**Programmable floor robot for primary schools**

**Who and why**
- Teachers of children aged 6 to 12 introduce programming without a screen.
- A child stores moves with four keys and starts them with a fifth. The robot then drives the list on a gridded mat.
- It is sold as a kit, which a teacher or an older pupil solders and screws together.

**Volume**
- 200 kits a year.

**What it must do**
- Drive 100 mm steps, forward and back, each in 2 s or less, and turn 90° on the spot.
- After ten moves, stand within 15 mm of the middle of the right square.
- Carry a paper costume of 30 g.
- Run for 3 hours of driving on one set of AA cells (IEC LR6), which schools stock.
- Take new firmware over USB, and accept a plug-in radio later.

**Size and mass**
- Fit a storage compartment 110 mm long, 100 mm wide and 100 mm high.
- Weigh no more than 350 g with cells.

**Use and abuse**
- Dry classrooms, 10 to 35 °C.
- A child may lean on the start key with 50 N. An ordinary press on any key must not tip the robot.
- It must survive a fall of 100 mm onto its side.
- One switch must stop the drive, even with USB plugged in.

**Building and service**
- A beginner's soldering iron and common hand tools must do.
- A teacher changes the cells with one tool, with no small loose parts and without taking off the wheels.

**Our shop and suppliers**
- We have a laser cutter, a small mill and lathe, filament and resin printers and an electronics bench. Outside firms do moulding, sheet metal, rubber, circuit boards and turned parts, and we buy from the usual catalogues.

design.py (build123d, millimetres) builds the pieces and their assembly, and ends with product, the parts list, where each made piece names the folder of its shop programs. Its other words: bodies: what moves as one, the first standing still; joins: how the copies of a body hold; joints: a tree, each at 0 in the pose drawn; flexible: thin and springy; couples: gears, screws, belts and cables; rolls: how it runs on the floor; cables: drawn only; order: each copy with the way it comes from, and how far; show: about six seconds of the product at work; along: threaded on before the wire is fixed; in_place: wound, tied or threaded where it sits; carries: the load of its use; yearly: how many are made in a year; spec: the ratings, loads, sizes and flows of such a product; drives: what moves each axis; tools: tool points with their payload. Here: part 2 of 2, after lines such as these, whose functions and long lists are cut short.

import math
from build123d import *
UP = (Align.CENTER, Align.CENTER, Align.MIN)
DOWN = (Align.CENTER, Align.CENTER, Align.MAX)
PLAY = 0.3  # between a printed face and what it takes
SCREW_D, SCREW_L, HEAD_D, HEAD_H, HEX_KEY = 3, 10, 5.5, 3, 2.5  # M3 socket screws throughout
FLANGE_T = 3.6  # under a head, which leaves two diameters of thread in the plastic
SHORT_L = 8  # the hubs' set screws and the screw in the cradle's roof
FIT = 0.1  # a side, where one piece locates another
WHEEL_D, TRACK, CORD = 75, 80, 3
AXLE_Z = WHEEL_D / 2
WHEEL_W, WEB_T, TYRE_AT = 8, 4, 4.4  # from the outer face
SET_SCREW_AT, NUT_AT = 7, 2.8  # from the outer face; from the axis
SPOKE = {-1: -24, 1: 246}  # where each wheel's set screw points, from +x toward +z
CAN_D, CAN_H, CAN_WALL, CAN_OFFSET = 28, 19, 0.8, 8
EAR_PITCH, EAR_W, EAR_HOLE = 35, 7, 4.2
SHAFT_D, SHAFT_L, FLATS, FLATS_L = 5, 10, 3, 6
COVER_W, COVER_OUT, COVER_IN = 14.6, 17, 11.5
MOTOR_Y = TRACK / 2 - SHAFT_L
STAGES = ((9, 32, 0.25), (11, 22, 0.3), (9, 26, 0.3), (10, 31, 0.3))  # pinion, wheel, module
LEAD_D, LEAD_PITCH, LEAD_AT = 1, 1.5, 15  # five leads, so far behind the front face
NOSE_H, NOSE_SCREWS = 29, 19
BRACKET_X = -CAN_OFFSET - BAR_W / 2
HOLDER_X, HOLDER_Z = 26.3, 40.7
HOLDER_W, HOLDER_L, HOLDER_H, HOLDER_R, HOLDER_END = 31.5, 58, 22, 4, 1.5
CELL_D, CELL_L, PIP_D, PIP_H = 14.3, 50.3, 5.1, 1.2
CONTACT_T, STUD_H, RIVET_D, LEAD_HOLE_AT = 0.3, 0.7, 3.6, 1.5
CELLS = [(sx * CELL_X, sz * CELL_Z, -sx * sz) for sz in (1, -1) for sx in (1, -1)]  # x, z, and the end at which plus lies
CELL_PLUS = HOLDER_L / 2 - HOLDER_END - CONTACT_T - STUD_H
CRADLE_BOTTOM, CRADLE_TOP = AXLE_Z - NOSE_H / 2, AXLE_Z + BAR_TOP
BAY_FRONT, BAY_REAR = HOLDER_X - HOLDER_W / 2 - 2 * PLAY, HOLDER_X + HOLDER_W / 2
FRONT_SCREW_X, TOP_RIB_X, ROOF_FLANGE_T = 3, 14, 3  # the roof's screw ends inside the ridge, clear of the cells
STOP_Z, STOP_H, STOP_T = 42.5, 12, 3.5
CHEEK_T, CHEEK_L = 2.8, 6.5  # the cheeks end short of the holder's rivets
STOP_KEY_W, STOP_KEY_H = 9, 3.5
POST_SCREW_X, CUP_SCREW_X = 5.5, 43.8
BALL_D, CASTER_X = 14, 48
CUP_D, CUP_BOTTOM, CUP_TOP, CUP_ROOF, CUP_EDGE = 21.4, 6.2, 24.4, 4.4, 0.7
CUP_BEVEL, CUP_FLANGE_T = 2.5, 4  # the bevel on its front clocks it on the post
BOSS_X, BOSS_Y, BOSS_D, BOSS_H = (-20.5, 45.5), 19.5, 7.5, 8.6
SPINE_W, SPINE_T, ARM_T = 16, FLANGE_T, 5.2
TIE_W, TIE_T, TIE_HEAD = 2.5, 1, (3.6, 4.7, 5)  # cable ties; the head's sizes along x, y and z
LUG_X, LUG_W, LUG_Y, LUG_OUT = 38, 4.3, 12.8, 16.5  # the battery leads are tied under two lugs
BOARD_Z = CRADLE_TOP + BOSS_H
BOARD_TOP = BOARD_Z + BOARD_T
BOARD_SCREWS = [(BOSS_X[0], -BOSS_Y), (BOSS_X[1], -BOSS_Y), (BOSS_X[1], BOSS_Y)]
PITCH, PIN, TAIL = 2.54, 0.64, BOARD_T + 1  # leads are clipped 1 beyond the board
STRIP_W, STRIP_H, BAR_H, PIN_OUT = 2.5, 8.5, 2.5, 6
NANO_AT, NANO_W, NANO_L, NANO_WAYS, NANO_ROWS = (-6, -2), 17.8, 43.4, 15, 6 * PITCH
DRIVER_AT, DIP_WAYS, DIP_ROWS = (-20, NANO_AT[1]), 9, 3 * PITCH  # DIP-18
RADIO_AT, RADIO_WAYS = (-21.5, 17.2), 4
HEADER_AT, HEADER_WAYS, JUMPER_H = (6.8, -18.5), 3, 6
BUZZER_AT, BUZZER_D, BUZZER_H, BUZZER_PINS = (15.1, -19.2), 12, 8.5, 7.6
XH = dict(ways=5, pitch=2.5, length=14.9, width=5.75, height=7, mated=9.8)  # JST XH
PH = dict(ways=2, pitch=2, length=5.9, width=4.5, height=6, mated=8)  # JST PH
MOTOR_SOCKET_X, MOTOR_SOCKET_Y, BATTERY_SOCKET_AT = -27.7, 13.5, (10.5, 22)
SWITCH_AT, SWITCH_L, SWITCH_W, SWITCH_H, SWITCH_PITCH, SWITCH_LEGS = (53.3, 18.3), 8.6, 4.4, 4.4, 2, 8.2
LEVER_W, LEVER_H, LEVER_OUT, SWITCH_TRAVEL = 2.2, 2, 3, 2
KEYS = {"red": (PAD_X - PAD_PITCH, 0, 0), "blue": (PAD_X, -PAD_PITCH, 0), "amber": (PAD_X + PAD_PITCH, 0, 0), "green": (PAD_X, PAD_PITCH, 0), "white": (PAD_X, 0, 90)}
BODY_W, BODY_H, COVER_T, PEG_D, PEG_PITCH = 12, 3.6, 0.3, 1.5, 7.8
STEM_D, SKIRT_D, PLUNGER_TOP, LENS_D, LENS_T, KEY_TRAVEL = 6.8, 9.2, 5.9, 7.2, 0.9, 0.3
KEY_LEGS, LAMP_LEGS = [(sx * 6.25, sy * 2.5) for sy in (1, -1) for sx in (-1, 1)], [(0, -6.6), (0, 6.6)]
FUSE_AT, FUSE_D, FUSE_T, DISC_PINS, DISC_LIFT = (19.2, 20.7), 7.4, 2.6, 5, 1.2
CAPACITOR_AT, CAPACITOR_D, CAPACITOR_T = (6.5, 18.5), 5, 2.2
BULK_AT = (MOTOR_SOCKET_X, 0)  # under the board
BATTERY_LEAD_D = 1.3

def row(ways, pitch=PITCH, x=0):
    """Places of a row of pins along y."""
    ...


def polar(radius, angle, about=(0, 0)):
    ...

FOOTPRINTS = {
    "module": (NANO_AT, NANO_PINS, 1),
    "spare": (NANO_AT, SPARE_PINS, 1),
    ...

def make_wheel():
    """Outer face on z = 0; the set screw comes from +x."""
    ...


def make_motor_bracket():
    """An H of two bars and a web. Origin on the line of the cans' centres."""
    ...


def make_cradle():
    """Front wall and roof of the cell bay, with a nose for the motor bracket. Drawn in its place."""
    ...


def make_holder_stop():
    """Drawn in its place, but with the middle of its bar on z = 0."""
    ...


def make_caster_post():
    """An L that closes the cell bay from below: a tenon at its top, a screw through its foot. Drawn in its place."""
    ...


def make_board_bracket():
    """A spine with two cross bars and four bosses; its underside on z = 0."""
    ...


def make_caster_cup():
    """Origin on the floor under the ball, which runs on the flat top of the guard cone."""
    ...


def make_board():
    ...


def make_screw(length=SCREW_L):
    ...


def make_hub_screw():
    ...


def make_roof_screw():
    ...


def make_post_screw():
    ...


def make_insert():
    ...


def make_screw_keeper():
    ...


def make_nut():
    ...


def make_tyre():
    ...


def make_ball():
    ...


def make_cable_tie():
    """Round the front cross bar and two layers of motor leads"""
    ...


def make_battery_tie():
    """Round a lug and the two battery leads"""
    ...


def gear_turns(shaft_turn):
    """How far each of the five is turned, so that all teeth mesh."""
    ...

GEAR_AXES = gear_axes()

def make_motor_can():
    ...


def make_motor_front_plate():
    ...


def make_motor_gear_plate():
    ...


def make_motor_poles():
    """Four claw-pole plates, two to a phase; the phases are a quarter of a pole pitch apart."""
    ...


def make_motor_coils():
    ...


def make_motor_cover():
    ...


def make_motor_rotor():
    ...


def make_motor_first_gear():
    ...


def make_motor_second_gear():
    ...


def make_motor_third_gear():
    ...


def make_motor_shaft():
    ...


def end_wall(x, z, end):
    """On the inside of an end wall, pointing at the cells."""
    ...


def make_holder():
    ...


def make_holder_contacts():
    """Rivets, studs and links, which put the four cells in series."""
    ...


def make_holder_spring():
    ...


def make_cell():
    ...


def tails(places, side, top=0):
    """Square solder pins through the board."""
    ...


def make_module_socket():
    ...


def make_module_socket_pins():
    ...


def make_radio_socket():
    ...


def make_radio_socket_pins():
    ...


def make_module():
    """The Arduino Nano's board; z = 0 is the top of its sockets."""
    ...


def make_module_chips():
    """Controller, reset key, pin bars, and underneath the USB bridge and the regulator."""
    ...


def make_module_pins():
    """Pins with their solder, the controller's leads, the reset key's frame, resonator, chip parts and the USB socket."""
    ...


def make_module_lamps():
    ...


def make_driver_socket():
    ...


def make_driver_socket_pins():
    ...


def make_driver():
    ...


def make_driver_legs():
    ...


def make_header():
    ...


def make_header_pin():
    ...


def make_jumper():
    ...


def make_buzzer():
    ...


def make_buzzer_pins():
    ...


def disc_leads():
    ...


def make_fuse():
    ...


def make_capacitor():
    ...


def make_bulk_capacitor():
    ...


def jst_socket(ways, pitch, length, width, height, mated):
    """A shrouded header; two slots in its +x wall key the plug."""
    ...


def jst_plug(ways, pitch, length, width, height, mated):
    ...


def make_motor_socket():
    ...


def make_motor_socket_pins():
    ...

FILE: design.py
def make_motor_plug():
    return jst_plug(**XH)


def make_battery_socket():
    return jst_socket(**PH)


def make_battery_socket_pins():
    return tails(row(PH["ways"], PH["pitch"]), PIN, PH["height"] - 1.2)


def make_battery_plug():
    return jst_plug(**PH)


def make_switch():
    with BuildPart() as switch:
        Box(SWITCH_W, SWITCH_L, SWITCH_H, align=UP)
        fillet(switch.edges().filter_by(Axis.X).group_by(Axis.Z)[-1], 0.4)
        with Locations((SWITCH_W / 2, 0, SWITCH_H / 2)):
            Box(3, LEVER_W + SWITCH_TRAVEL, LEVER_H + 0.1, mode=Mode.SUBTRACT)
        add(tails(FOOTPRINTS["switch"][1], 0.55))
        with Locations(*FOOTPRINTS["switch frame"][1]):
            Box(1.1, 0.4, TAIL, align=DOWN)
    return switch.part


def make_switch_lever():
    with BuildPart() as lever:
        with Locations((SWITCH_W / 2 - 1.45, SWITCH_TRAVEL / 2, SWITCH_H / 2)):
            Box(LEVER_OUT + 1.45, LEVER_W, LEVER_H, align=(Align.MIN, Align.CENTER, Align.CENTER))
        chamfer(lever.faces().sort_by(Axis.X)[-1].edges(), 0.2)
    return lever.part


def make_key_body():
    with BuildPart() as body:
        Box(BODY_W, BODY_W, BODY_H, align=UP)
        chamfer(body.edges().filter_by(Axis.Z), 1)
        with Locations((0, 0, BODY_H)):
            Hole(STEM_D / 2 + 0.55, 0.6 + KEY_TRAVEL)
            with GridLocations(PEG_PITCH, PEG_PITCH, 2, 2):
                Cylinder(PEG_D / 2, 2 * COVER_T, align=UP)
    return body.part


def make_key_cover():
    """The top plate, with the two ears that guide the lamp's leads."""
    with BuildPart() as cover:
        with BuildSketch(Plane.XY.offset(BODY_H)) as plate:
            Rectangle(BODY_W - 1, BODY_W - 1)
            chamfer(plate.vertices(), 0.7)
            Circle(STEM_D / 2 + 0.05, mode=Mode.SUBTRACT)
            with GridLocations(PEG_PITCH, PEG_PITCH, 2, 2):
                Circle(PEG_D / 2, mode=Mode.SUBTRACT)
        extrude(amount=COVER_T)
        with BuildSketch(Plane.YZ):
            inner, outer = SKIRT_D / 2 + 0.1, LAMP_LEGS[1][1] + 0.5
            Polygon((inner, BODY_H), (BODY_W / 2, BODY_H), (BODY_W / 2, 2), (outer, 2), (outer, BODY_H + 0.6), (outer - 0.8, BODY_H + 1.4), (inner, BODY_H + 1.4), align=None)
            mirror(about=Plane.YZ)
        extrude(amount=1, both=True)
    return cover.part


def make_key_legs():
    with BuildPart() as legs:
        with Locations(*[(x, y, -TAIL) for x, y in KEY_LEGS]):
            Box(0.5, 1, TAIL + 2, align=UP)
        add(tails(LAMP_LEGS, 0.55, 2))
    return legs.part


def make_key_plunger():
    skirt = BODY_H + COVER_T + KEY_TRAVEL
    with BuildPart() as plunger:
        with BuildSketch(Plane.XZ):
            Polygon((0, BODY_H - 0.6), (STEM_D / 2 + 0.5, BODY_H - 0.6), (STEM_D / 2 + 0.5, BODY_H), (STEM_D / 2, BODY_H), (STEM_D / 2, skirt), (SKIRT_D / 2, skirt),
                    (SKIRT_D / 2, skirt + 0.4), (LENS_D / 2 + 0.3, PLUNGER_TOP), (0, PLUNGER_TOP), align=None)
        revolve(axis=Axis.Z)
    return plunger.part


def make_key_lens():
    with BuildPart() as lens:
        with Locations((0, 0, PLUNGER_TOP)):
            Cylinder(LENS_D / 2, LENS_T, align=UP)
        fillet(lens.edges().group_by(Axis.Z)[-1], 0.5)
    return lens.part


# ---------------------------------------------------------------- places

SIDES = {-1: "left", 1: "right"}


def motor_place(side):
    return Location(Plane((0, side * MOTOR_Y, AXLE_Z), x_dir=(0, 0, side), z_dir=(0, side, 0)))


def gear_place(side, k):
    return motor_place(side) * Location((*GEAR_AXES[k], 0), gear_turns(90 - side * SPOKE[side])[k])


def spoke(side):
    x, z = polar(1, SPOKE[side])
    return x, 0, z


def wheel_place(side):
    return Location(Plane((0, side * (TRACK / 2 + TYRE_AT), AXLE_Z), x_dir=spoke(side), z_dir=(0, -side, 0)))


def radial(side, distance):
    """On the set screw's axis, pointing outward."""
    return wheel_place(side) * Location(Plane((distance, 0, SET_SCREW_AT), x_dir=(0, 0, 1), z_dir=(1, 0, 0)))


def pointing(at, way):
    return Location(Plane(at, z_dir=way))


def on_board(at, z=0, turn=0):
    return Location((*at, BOARD_TOP + z), turn)


def under_board(at, turn=0):
    return Location((*at, BOARD_Z), (180, 0, turn))


if __name__ == "__main__":
    screw, hub_screw, nut, wheel, tyre, cell, spring = make_screw(), make_hub_screw(), make_nut(), make_wheel(), make_tyre(), make_cell(), make_holder_spring()
    can, front_plate, gear_plate, poles, coils, cover = make_motor_can(), make_motor_front_plate(), make_motor_gear_plate(), make_motor_poles(), make_motor_coils(), make_motor_cover()
    rotor, first_gear, second_gear, third_gear, shaft = make_motor_rotor(), make_motor_first_gear(), make_motor_second_gear(), make_motor_third_gear(), make_motor_shaft()
    key_body, key_cover, key_legs, plunger, lens = make_key_body(), make_key_cover(), make_key_legs(), make_key_plunger(), make_key_lens()
    strip, strip_pins, xh_socket, xh_pins, xh_plug = make_module_socket(), make_module_socket_pins(), make_motor_socket(), make_motor_socket_pins(), make_motor_plug()
    motors = [motor_place(side) for side in SIDES]
    keys = [on_board((x, y), turn=turn) for x, y, turn in KEYS.values()]
    strips = [on_board((NANO_AT[0] + side * NANO_ROWS / 2, NANO_AT[1])) for side in (-1, 1)]
    motor_sockets = [under_board((MOTOR_SOCKET_X, side * MOTOR_SOCKET_Y)) for side in SIDES]
    nano, holder, header_pin = on_board(NANO_AT, STRIP_H), Location((HOLDER_X, 0, HOLDER_Z)), make_header_pin()
    foot, battery_tie = pointing((POST_SCREW_X, 0, CRADLE_BOTTOM), (0, 0, -1)), make_battery_tie()
    assembly = Compound(children=[
        Location((0, 0, 0)) * make_cradle(),  # Cell cradle-1
        Location((-CAN_OFFSET, 0, AXLE_Z)) * make_motor_bracket(),  # Motor bracket-1
        Location((0, 0, CRADLE_TOP)) * make_board_bracket(),  # Board bracket-1
        Location((0, 0, STOP_Z)) * make_holder_stop(),  # Holder stop-1
        Location((0, 0, 0)) * make_caster_post(),  # Caster post-1
        Location((CASTER_X, 0, 0)) * make_caster_cup(),  # Caster cup-1
        Location((CASTER_X, 0, BALL_D / 2)) * make_ball(),  # Ball-1
        *[place * can for place in motors],  # Motor can
        *[place * front_plate for place in motors],  # Motor front plate
        *[place * gear_plate for place in motors],  # Motor gear plate
        *[place * poles for place in motors],  # Motor poles
        *[place * coils for place in motors],  # Motor coils
        *[place * cover for place in motors],  # Motor cover
        *[gear_place(side, 0) * rotor for side in SIDES],  # Motor rotor
        *[gear_place(side, 1) * first_gear for side in SIDES],  # Motor first gear
        *[gear_place(side, 2) * second_gear for side in SIDES],  # Motor second gear
        *[gear_place(side, 3) * third_gear for side in SIDES],  # Motor third gear
        *[gear_place(side, 4) * shaft for side in SIDES],  # Motor shaft
        *[wheel_place(side) * wheel for side in SIDES],  # Wheel
        *[wheel_place(side) * Pos(Z=TYRE_AT) * tyre for side in SIDES],  # Tyre
        *[radial(side, NUT_AT) * nut for side in SIDES],  # Hub nut
        *[radial(side, FLATS / 2 + SHORT_L) * hub_screw for side in SIDES],  # Hub screw
        *[place * Pos(ear * EAR_PITCH / 2, -CAN_OFFSET) * screw for place in motors for ear in (-1, 1)],  # Screw
        *[pointing((BRACKET_X, 0, AXLE_Z + k * NOSE_SCREWS / 2), (-1, 0, 0)) * screw for k in (-1, 1)],  # Screw
        Location((FRONT_SCREW_X, 0, CRADLE_TOP + SPINE_T)) * screw,  # Screw
        pointing((BAY_FRONT - STOP_T - STOP_KEY_H + FLANGE_T, 0, STOP_Z), (1, 0, 0)) * screw,  # Screw
        pointing((CUP_SCREW_X, 0, CUP_TOP - CUP_FLANGE_T), (0, 0, -1)) * screw,  # Screw
        *[on_board(at) * screw for at in BOARD_SCREWS],  # Screw
        Location((HOLDER_X, 0, CRADLE_TOP + ROOF_FLANGE_T)) * make_roof_screw(),  # Roof screw-1
        foot * make_insert(),  # Insert-1
        foot * make_screw_keeper(),  # Screw keeper-1
        foot * Pos(Z=FLANGE_T) * make_post_screw(),  # Post screw-1
        holder * make_holder(),  # Cell holder-1
        holder * make_holder_contacts(),  # Holder contacts-1
        *[holder * end_wall(x, z, -plus) * spring for x, z, plus in CELLS],  # Holder spring
        *[holder * pointing((x, plus * (CELL_PLUS - CELL_L), z), (0, plus, 0)) * cell for x, z, plus in CELLS],  # Cell
        Location((0, 0, BOARD_Z)) * make_board(),  # Main board-1
        *[place * strip for place in strips],  # Module socket
        *[place * strip_pins for place in strips],  # Module socket pins
        nano * make_module(),  # Module-1
        nano * make_module_chips(),  # Module chips-1
        nano * make_module_pins(),  # Module pins-1
        nano * make_module_lamps(),  # Module lamps-1
        on_board(DRIVER_AT) * make_driver_socket(),  # Driver socket-1
        on_board(DRIVER_AT) * make_driver_socket_pins(),  # Driver socket pins-1
        on_board(DRIVER_AT) * make_driver(),  # Driver-1
        on_board(DRIVER_AT) * make_driver_legs(),  # Driver legs-1
        on_board(RADIO_AT) * make_radio_socket(),  # Radio socket-1
        on_board(RADIO_AT) * make_radio_socket_pins(),  # Radio socket pins-1
        on_board(HEADER_AT) * make_header(),  # Header-1
        *[on_board(HEADER_AT) * Pos(at) * header_pin for at in row(HEADER_WAYS)],  # Header pin
        on_board((HEADER_AT[0], HEADER_AT[1] - PITCH / 2), BAR_H) * make_jumper(),  # Jumper-1
        under_board(BUZZER_AT) * make_buzzer(),  # Buzzer-1
        under_board(BUZZER_AT) * make_buzzer_pins(),  # Buzzer pins-1
        on_board(FUSE_AT) * make_fuse(),  # Fuse-1
        on_board(FUSE_AT) * disc_leads(),  # Fuse pins-1
        on_board(CAPACITOR_AT, turn=90) * make_capacitor(),  # Capacitor-1
        on_board(CAPACITOR_AT, turn=90) * disc_leads(),  # Capacitor pins-1
        under_board(BULK_AT, 90) * make_bulk_capacitor(),  # Bulk capacitor-1
        under_board(BULK_AT, 90) * disc_leads(),  # Bulk capacitor pins-1
        *[place * xh_socket for place in motor_sockets],  # Motor socket
        *[place * xh_pins for place in motor_sockets],  # Motor socket pins
        *[place * xh_plug for place in motor_sockets],  # Motor plug
        under_board(BATTERY_SOCKET_AT) * make_battery_socket(),  # Battery socket-1
        under_board(BATTERY_SOCKET_AT) * make_battery_socket_pins(),  # Battery socket pins-1
        under_board(BATTERY_SOCKET_AT) * make_battery_plug(),  # Battery plug-1
        on_board(SWITCH_AT) * make_switch(),  # Power switch-1
        on_board(SWITCH_AT) * make_switch_lever(),  # Power switch lever-1
        *[place * key_body for place in keys],  # Key body
        *[place * key_cover for place in keys],  # Key cover
        *[place * key_legs for place in keys],  # Key legs
        *[place * plunger for place in keys],  # Key plunger
        keys[0] * lens,  # Red lens-1
        keys[1] * lens,  # Blue lens-1
        keys[2] * lens,  # Amber lens-1
        keys[3] * lens,  # Green lens-1
        keys[4] * lens,  # White lens-1
        Location((BOSS_X[0], 0, CRADLE_TOP)) * make_cable_tie(),  # Cable tie-1
        *[Location((LUG_X, side * LUG_Y, CRADLE_TOP)) * battery_tie for side in SIDES],  # Battery tie
    ])


# ---------------------------------------------------------------- product

def point(place, *at):
    return [round(v, 2) for v in (place * Pos(*at)).position]


def on_frame(way):
    return [["frame", [round(v, 2) for v in at], [round(v, 2) for v in heading]] for at, heading in way]


def motor_lead(side, k):
    """Lead k of five leaves the cover, loops over the can, crosses in the tie under the front cross bar and rises into the socket on the other side.
    The motor's leads are shortened to about 95 and crimped into their plug, so that no spare length hangs by the wheels"""
    place = k - (XH["ways"] - 1) / 2
    front, y = -CAN_OFFSET - COVER_OUT, MOTOR_Y - LEAD_AT
    plug_y, plug_z = -side * MOTOR_SOCKET_Y + place * XH["pitch"], BOARD_Z - XH["mated"]
    tie_x, tie_z = BOSS_X[0], CRADLE_TOP - LEAD_D - PLAY / 2 - side * (LEAD_D + FIT) / 2
    ribbon = [((front + 1.5, y, AXLE_Z), (-1, 0, 0), (0, 0, LEAD_PITCH)),  # middle, heading, step from lead to lead
              ((front - 7.5, y + 6.5, AXLE_Z + 2), (-0.2, 1, 0.5), (0.3, -0.5, 1.1)),
              ((front - 1, y + 14, AXLE_Z + 11), (1, 0, 0.8), (-0.55, -0.85, 0.7)),
              ((tie_x + 3, y + 4, tie_z - 3), (0.1, -1, 0.25), (-1.15, 0, 0.15)),
              *[((tie_x, edge, tie_z), (0, -1, 0), (-1.1, 0, 0)) for edge in (TIE_W, -TIE_W / 2)]]
    mirrored = lambda v: (v[0], side * v[1], v[2])
    way = [*[(mirrored([m + side * place * s for m, s in zip(middle, step)]), mirrored(heading)) for middle, heading, step in ribbon],
           ((tie_x + 0.7 - side * place * 0.4, -side * 8 + place * 1.1, plug_z - 4.5), (0.1, -side * 0.5, -1)),
           ((MOTOR_SOCKET_X + 3.8, plug_y + side * 0.8, plug_z - 8.8), (-1, -side * 0.3, 0)),
           *[((MOTOR_SOCKET_X, plug_y, plug_z + rise), (0, 0, 1)) for rise in (-3.5, 1.2)]]
    return on_frame(way)


def battery_lead(pole):
    """From the holder's left end over the rear cell, across under the board bracket in two ties, and forward to the plug; pole is 1 for plus and -1 for minus.
    The length up to the first tie lets the holder be drawn back and rolled over for new cells, so there is no slack to stow."""
    end, plug_z, tied = -HOLDER_L / 2, BOARD_Z - PH["mated"], CRADLE_TOP - (BATTERY_LEAD_D + FIT) / 2
    plug_x, plug_y = BATTERY_SOCKET_AT[0], BATTERY_SOCKET_AT[1] + pole * PH["pitch"] / 2
    across_x = LUG_X - pole * (BATTERY_LEAD_D + FIT) / 2
    way = [((HOLDER_X, end + HOLDER_END - 0.2, HOLDER_Z + pole * LEAD_HOLE_AT), (0, -1, 0)),
           ((HOLDER_X + 3.5 - pole * 1.2, end - 4.4, HOLDER_Z + 4.5 + pole * 2), (0.6 - pole * 0.25, 0, 0.8)),
           ((HOLDER_X + 11 - pole * 2, end + 1.5, HOLDER_Z + 14.3 + pole * 1.3), (0.3, 0.8, 0.35)),
           *[((across_x, side * LUG_OUT, tied), (0, 1, 0)) for side in SIDES],
           ((LUG_X - 6, plug_y, tied + pole * 0.8), (-1, 0.1, 0)),
           ((HOLDER_X - 3, plug_y, tied), (-1, 0, -0.25)),
           ((plug_x + 4.2, plug_y, plug_z - 3.7), (-1, 0, 0)),
           *[((plug_x, plug_y, plug_z + rise), (0, 0, 1)) for rise in (0.5, 1.2)]]
    return on_frame(way)


def unit(name, parts):
    """The parts of one bought unit: material, finish, grams."""
    return {part: {"bought": name, "material": material, "finish": finish, "grams": grams} for part, (material, finish, grams) in parts.items()}


def put(names, way=None, travel=20):
    return {"put": names, "from": list(way), "travel": travel} if way else {"put": names}


STEPPER = {
    "Motor can": ("zinc steel", "zinc steel", 9.3),
    "Motor front plate": ("zinc steel", "zinc steel", 3.8),
    "Motor gear plate": ("zinc steel", "zinc steel", 2.3),
    "Motor poles": ("steel", "steel", 7),
    "Motor coils": ("copper wire", "copper", 6),  # with their bobbins
    "Motor cover": ("abs", "#2f86d8 plastic", 0.6),
    "Motor rotor": ("ferrite magnet", "dark grey plastic", 2.2),
    "Motor first gear": ("pom", "#35a0e0 plastic", 0.07),
    "Motor second gear": ("pom", "white plastic", 0.05),
    "Motor third gear": ("pom", "white plastic", 0.06),
    "Motor shaft": ("brass", "brass", 1.6),  # its gear is acetal
}
MODULE = {
    "Module": ("FR4", "#202226 plastic", 2.4),
    "Module chips": ("epoxy, pbt", "#2b2b2e plastic", 1.3),
    "Module pins": ("brass, tinned", "tin", 1.8),  # the six-way strip is left out, so that its pins don't point up bare
    "Module lamps": ("epoxy", "#e6efb4 plastic", 0.02),
}
LENSES = {"Red lens": "#e0323a", "Blue lens": "#5b8df0", "Amber lens": "#f59a10", "Green lens": "#12c987", "White lens": "#f4f4ec"}
KEY = {
    "Key body": ("pa66", "black plastic", 0.6),
    "Key cover": ("pa66", "white plastic", 0.08),
    "Key legs": ("brass, tinned", "tin", 0.1),
    "Key plunger": ("pom", "white plastic", 0.2),
}
HOLDER = {
    "Cell holder": ("PP", "white plastic", 9),
    "Holder contacts": ("brass, nickel plated", "nickel", 2),  # five separate conductors
}
HOLDER_NAME = "battery holder 4 x AA, two by two, 58 x 31.5 x 22, leads, 6 V"
TRAIN = {"rotor": "Motor rotor", "first gear": "Motor first gear", "second gear": "Motor second gear", "third gear": "Motor third gear", "wheel": "Motor shaft"}
LEADED = {
    "Module socket": ("socket strip, 15 ways, 2.54 mm pitch, 3 A", "black plastic", 0.7, 0.26),
    "Radio socket": ("socket strip, 4 ways, 2.54 mm pitch, 3 A", "black plastic", 0.2, 0.07),
    "Driver socket": ("IC socket DIP-18", "black plastic", 0.7, 0.13),
    "Buzzer": ("piezo buzzer 12 mm, 5 V, 2 mA", "black plastic", 1.2, 0.02),
    "Motor socket": ("JST XH header B5B-XH-A, 5 ways, 3 A", "white plastic", 0.35, 0.14),
    "Battery socket": ("JST PH header B2B-PH-K, 2 ways, 2 A", "white plastic", 0.11, 0.05),
    "Fuse": ("resettable fuse, radial, 0.5 A hold", "#e8a410 plastic", 0.25, 0.02),
    "Capacitor": ("ceramic capacitor 100 nF 50 V", "#cf8d2a plastic", 0.12, 0.02),
    "Bulk capacitor": ("ceramic capacitor 10 uF 16 V", "#cf8d2a plastic", 0.15, 0.02),
}
ABOVE = [("Fuse", 1), ("Capacitor", 1), ("Driver socket", 1), ("Radio socket", 1), ("Module socket", 1), ("Module socket", 2)]
BELOW = [("Bulk capacitor", 1), ("Buzzer", 1), ("Motor socket", 1), ("Motor socket", 2), ("Battery socket", 1)]
HEADER_PINS = [f"Header pin-{k}" for k in range(1, HEADER_WAYS + 1)]
COPY = {-1: 1, 1: 2}
RAISED, LOWERED = (0, 0, 1), (0, 0, -1)
MOVE, MOVE_SECONDS = 100, 1.7  # one command is one square of the mat

product = {
    "name": "Singularis floor robot",
    "yearly": 200,
    "pieces": {
        "Wheel": {"folder": "wheel", "material": "PETG", "finish": "#26272a plastic"},
        "Motor bracket": {"folder": "motor_bracket", "material": "PETG", "finish": "#26272a plastic"},
        "Cell cradle": {"folder": "cell_cradle", "material": "PETG", "finish": "#26272a plastic"},
        "Board bracket": {"folder": "board_bracket", "material": "PETG", "finish": "#26272a plastic"},
        "Holder stop": {"folder": "holder_stop", "material": "PETG", "finish": "#26272a plastic"},
        "Caster post": {"folder": "caster_post", "material": "PETG", "finish": "#26272a plastic"},
        "Caster cup": {"folder": "caster_cup", "material": "PETG", "finish": "#26272a plastic"},
        "Main board": {"folder": "main_board", "material": "FR4", "finish": "#1560a8 plastic"},
        "Tyre": {"bought": "O-ring 63 x 3 NBR 70, stretched to 69 bore", "material": "rubber NBR", "finish": "black rubber", "grams": 1.8},
        "Ball": {"bought": "glass marble 14 mm, sorted to 0.2", "material": "glass", "finish": "#c4dccb plastic", "grams": 3.6},
        **{name: {"bought": f"thread-forming socket cap screw DIN 7500 E M3x{length}", "material": "zinc steel", "finish": "zinc steel", "grams": grams,
                  "threads": [{"male": True, "d": SCREW_D, "pitch": -0.5, "from": [0, 0, 0], "to": [0, 0, -length]}]}
           for name, length, grams in (("Screw", SCREW_L, 1), ("Roof screw", SHORT_L, 0.9))},
        "Post screw": {"bought": "ISO4762 M3x10", "finish": "zinc steel"},
        "Insert": {"bought": "INSERT M3x6"},
        "Screw keeper": {"bought": "retaining washer for M3, nylon, 5.6 x 0.5", "material": "pa66", "finish": "white plastic", "grams": 0.01},
        "Hub screw": {"bought": "ISO4762 M3x8 with nylon locking patch", "finish": "zinc steel"},
        "Hub nut": {"bought": "ISO4032 M3"},
        "Cell": {"bought": "CELL AA", "finish": "#1d1d1f paint", "grams": 23},
        **{name: {"bought": "cable tie 2.5 x 100, nylon, 80 N", "material": "pa66", "finish": "black plastic", "grams": 0.15, "flexible": True} for name in ("Cable tie", "Battery tie")},
        **unit("geared stepper motor 28BYJ-48, 5 V 0.2 A, with gearbox 63.68:1", STEPPER),
        **unit("Arduino Nano module, ATmega328P, 5 V, micro USB, pin strips loose", MODULE),
        **unit("lit tactile switch 12 x 12 x 7, 2.6 N, LED 10 mA", {**KEY, **{name: ("pc", f"{colour} plastic", 0.04) for name, colour in LENSES.items()}}),
        **unit("slide switch SPDT SK12D07, 30 V 0.5 A, right angle", {"Power switch": ("zinc steel", "nickel", 0.4), "Power switch lever": ("pom", "black plastic", 0.04)}),
        **unit("Darlington array ULN2803APG, DIP-18, 8 x 0.5 A", {"Driver": ("epoxy", "#38393c plastic", 1), "Driver legs": ("copper, tinned", "tin", 0.25)}),
        **{part: entry for name, (bought, finish, grams, pin_grams) in LEADED.items()
           for part, entry in unit(bought, {name: ("pa66", finish, grams), f"{name} pins": ("brass, tinned", "tin", pin_grams)}).items()},
        **unit("pin strip, 3 ways, 2.54 mm pitch", {"Header": ("pa66", "black plastic", 0.06), "Header pin": ("brass, tinned", "tin", 0.04)}),
        **unit("jumper 2.54 mm", {"Jumper": ("pbt", "black plastic", 0.1)}),
        **unit("JST XH plug XHP-5 with crimp contacts, 3 A", {"Motor plug": ("pa66", "white plastic", 0.5)}),
        **unit("JST PH plug PHR-2 with crimp contacts, 2 A", {"Battery plug": ("pa66", "white plastic", 0.15)}),
        **unit(HOLDER_NAME, HOLDER),
        "Holder spring": {"bought": HOLDER_NAME, "material": "spring steel, nickel plated", "finish": "nickel", "grams": 0.15, "flexible": True},
    },
    "bodies": {
        "frame": ["Cell cradle-1"],
        **{f"{name} wheel": [f"{piece}-{COPY[side]}" for piece in ("Motor shaft", "Wheel", "Tyre", "Hub nut", "Hub screw")] for side, name in SIDES.items()},
        **{f"{name} {member}": [f"{piece}-{COPY[side]}"] for side, name in SIDES.items() for member, piece in list(TRAIN.items())[:-1]},
        "ball": ["Ball-1"],
        "power switch": ["Power switch lever-1"],
        **{f"{colour} key": [f"Key plunger-{k}", f"{colour.title()} lens-1"] for k, colour in enumerate(KEYS, 1)},
    },
    "joins": [
        *[[f"Tyre-{k}", f"Wheel-{k}", "press"] for k in (1, 2)],  # stretched by a tenth into the groove
        ["Insert-1", "Cell cradle-1", "press"],  # pressed in hot
        *[[tie, "Board bracket-1", "tie"] for tie in ("Cable tie-1", "Battery tie-1", "Battery tie-2")],
        ["Ball-1", "Caster cup-1", "snap"],
        *[[f"Cell-{k}", "Cell holder-1", "snap"] for k in range(1, len(CELLS) + 1)],
        *[[f"{name} pins-{k}", "Main board-1", "solder"] for name, k in ABOVE + BELOW],
        *[[f"Key legs-{k}", "Main board-1", "solder"] for k in range(1, len(KEYS) + 1)],
        *[[part, "Main board-1", "solder"] for part in ("Power switch-1", *HEADER_PINS)],
        *[[f"{name} pins-{k}", f"{name}-{k}", "press"] for name, k in (("Module socket", 1), ("Module socket", 2), ("Radio socket", 1))],
        # In the joins below, contact springs grip the pins, and a hand pulls them off
        *[["Module pins-1", f"Module socket-{k}", "press"] for k in (1, 2)],
        *[[f"Motor plug-{k}", f"Motor socket pins-{k}", "press"] for k in (1, 2)],
        ["Battery plug-1", "Battery socket pins-1", "press"],
        ["Driver legs-1", "Driver socket-1", "press"],
        *[["Jumper-1", pin, "press"] for pin in HEADER_PINS[:2]],
    ],
    "joints": [
        *[{"name": f"{name} {member}", "type": "hinge", "on": "frame", "moves": f"{name} {member}", "at": point(motor_place(side), *GEAR_AXES[k], 0), "axis": [0, -1, 0]}
          for side, name in SIDES.items() for k, member in reversed(list(enumerate(TRAIN)))],
        {"name": "caster", "type": "ball", "on": "frame", "moves": "ball", "at": [CASTER_X, 0, BALL_D / 2], "axis": [0, -1, 0]},
        {"name": "power switch", "type": "slide", "on": "frame", "moves": "power switch", "at": point(on_board(SWITCH_AT), SWITCH_W / 2, 0, SWITCH_H / 2),
         "axis": [0, -1, 0], "range": [0, SWITCH_TRAVEL]},
        *[{"name": f"{colour} key", "type": "slide", "on": "frame", "moves": f"{colour} key", "at": [x, y, BOARD_TOP + BODY_H], "axis": [0, 0, -1], "range": [0, KEY_TRAVEL]}
          for colour, (x, y, _) in KEYS.items()],
    ],
    "couples": [{"follows": f"{name} {list(TRAIN)[k]}", "drive": f"{name} {list(TRAIN)[k + 1]}", "ratio": -STAGES[k][1] / STAGES[k][0],
                 "between": [f"{piece}-{COPY[side]}" for piece in list(TRAIN.values())[k:k + 2]]} for side, name in SIDES.items() for k in (3, 2, 1, 0)],
    # 0.034 is the motor's rating at 120 Hz and 5 V. At full speed, with 4.1 V on its coils, it gives about half; driving asks 0.006
    "drives": [{"joint": f"{name} wheel", "by": [f"Motor can-{COPY[side]}", f"Motor shaft-{COPY[side]}"], "rated": 0.034, "peak": 0.034, "speed": 90, "brake": False}
               for side, name in SIDES.items()],
    # It also turns on the spot, with the wheels in opposite senses, and the ball rolls every way
    "rolls": {"along": [-1, 0, 0], "wheels": [*[[f"{name} wheel", f"Tyre-{COPY[side]}"] for side, name in SIDES.items()], ["caster.turn", "Ball-1"]]},
    # Rails: cells, 6 V (6.6 new), 0.4 A: red and black lead, battery plug, 0.5 A resettable fuse, power switch. Two diodes part the rails behind it.
    #   Motor rail, about 5 V behind a 1 A silicon diode: 0.35 A for the motors' red leads and the driver's clamp diodes. USB can't reach it.
    #   Logic rail, 5 V from USB, or from a Schottky diode and an LP2950 regulator of 0.1 A (3.9 V from cells at 4.6 V):
    #   0.05 A for the module's 5V pin, keys, lamps, buzzer and radio socket.
    # Left motor: D2 to D5, driver channels 5 to 8, five leads to the right-hand socket. Right motor: D6 to D9, channels 1 to 4, left-hand socket.
    # Keys: resistor ladder on A7; any key ends a run. The power switch cuts both drives, with or without USB. There are no brakes, encoders or fans.
    "cables": [
        *[{"d": LEAD_D, "finish": f"{colour} plastic", "through": motor_lead(side, k)} for side in SIDES for k, colour in enumerate(("#2840c8", "#f06a9a", "#f2d21e", "#f07818", "#d8201c"))],
        {"d": BATTERY_LEAD_D, "finish": "#d8201c plastic", "through": battery_lead(1)},
        {"d": BATTERY_LEAD_D, "finish": "black plastic", "through": battery_lead(-1)},
    ],
    "order": [
        put(["Motor bracket-1"]),
        *[step for side, k in COPY.items() for step in (put([f"{part}-{k}" for part in STEPPER], (0, side, 0), 25), put([f"Screw-{2 * k - 1}", f"Screw-{2 * k}"], (0, side, 0)))],
        {"group": "cradle", "steps": [put(["Cell cradle-1"]), put(["Insert-1"], LOWERED), put(["Holder stop-1"], (1, 0, 0), 35), put(["Screw-8"], (1, 0, 0), 40)]},
        put(["@cradle"], (1, 0, 0)),
        put(["Screw-5", "Screw-6"], (-1, 0, 0)),
        put(["Board bracket-1"], RAISED),
        put(["Screw-7", "Roof screw-1"], RAISED),
        {"group": "battery", "steps": [
            put(["Cell holder-1", "Holder contacts-1", *[f"Holder spring-{k}" for k in range(1, len(CELLS) + 1)]]),
            put(["Cell-1", "Cell-2"], RAISED),
            put(["Cell-3", "Cell-4"], LOWERED)]},

        # With the frame on its back, the holder slides in from the rear between the stop's cheeks, and the post shuts it in.
        # For new cells the post's captive screw is undone and these two steps are reversed; wheels, board and ties stay on
        {"put": ["@battery"], "path": [[0, 0, -3], [45, 0, 0]]},
        *[{"put": [tie], "in_place": "tied"} for tie in ("Battery tie-1", "Battery tie-2", "Cable tie-1")],
        {"group": "tail", "steps": [
            put(["Caster post-1"]),
            put(["Caster cup-1"], LOWERED),
            put(["Screw-9"], LOWERED, 30),
            put(["Ball-1"], LOWERED),
            put(["Post screw-1"], LOWERED),
            put(["Screw keeper-1"], RAISED)]},
        put(["@tail"], LOWERED, 50),
        {"group": "board", "steps": [
            put(["Main board-1"]),
            put(["Power switch-1", "Power switch lever-1"], RAISED),
            *[put([*[f"{part}-{k}" for part in KEY], f"{colour.title()} lens-1"], RAISED) for k, colour in enumerate(KEYS, 1)],
            put(["Header-1", *HEADER_PINS], RAISED),
            *[put([f"{name}-{k}", f"{name} pins-{k}"], RAISED) for name, k in ABOVE],
            *[put([f"{name}-{k}", f"{name} pins-{k}"], LOWERED) for name, k in BELOW],
            put(["Driver-1", "Driver legs-1"], RAISED),
            put(["Jumper-1"], RAISED)]},
        put(["@board"], RAISED, 30),
        put(["Screw-10", "Screw-11", "Screw-12"], RAISED),
        *[{"put": [f"Motor plug-{k}"], "path": [[0, 0, -XH["height"]], [-20, 0, 0]]} for k in COPY.values()],
        {"put": ["Battery plug-1"], "path": [[0, 0, -PH["height"]], [0, 20, 0]]},
        put([f"{part}-1" for part in MODULE], RAISED),
        # Each set screw is only started in its nut, and tightened through the rim's notch once the wheel is on the shaft
        *[step for side, k in COPY.items() for step in (
            {"group": f"{SIDES[side]} wheel", "steps": [put([f"Wheel-{k}"]), put([f"Hub nut-{k}"], (0, -side, 0)),
                                                         {"put": [f"Hub screw-{k}"], "path": [[8 * v for v in spoke(side)], [0, -side * 10, 0]]}]},
            put([f"@{SIDES[side]} wheel"], (0, side, 0)),
            put([f"Tyre-{k}"], (0, side, 0)))],
    ],
    "tools": [{"on": "Main board-1", "at": [0, 0, BOARD_TOP], "payload_kg": 0.03}],
    "carries": [{"on": ["Key plunger-5"], "newtons": 50}],  # a child leaning on the start key
    "show": [
        {"move": {"power switch": SWITCH_TRAVEL}, "seconds": 0.3},
        {"light": True, "seconds": 0.2},
        *[{"move": {f"{colour} key": depth}, "seconds": 0.15} for colour in ("red", "red", "amber", "white") for depth in (KEY_TRAVEL, 0)],
        *[{"move": {"roll": squares * MOVE}, "seconds": MOVE_SECONDS, "steady": True} for squares in (1, 2, 1)],
    ],
    "spec": {"grams": 275, "volts": 6, "run_hours": 3,
             # the full holder on a cheek of its stop, when the robot falls 100 onto its side
             "loads": [{"on": "Holder stop-1", "newtons": 150, "way": [0, -1, 0], "at": [BAY_FRONT + CHEEK_L / 2, -HOLDER_L / 2 - PLAY, STOP_Z]}]},
}
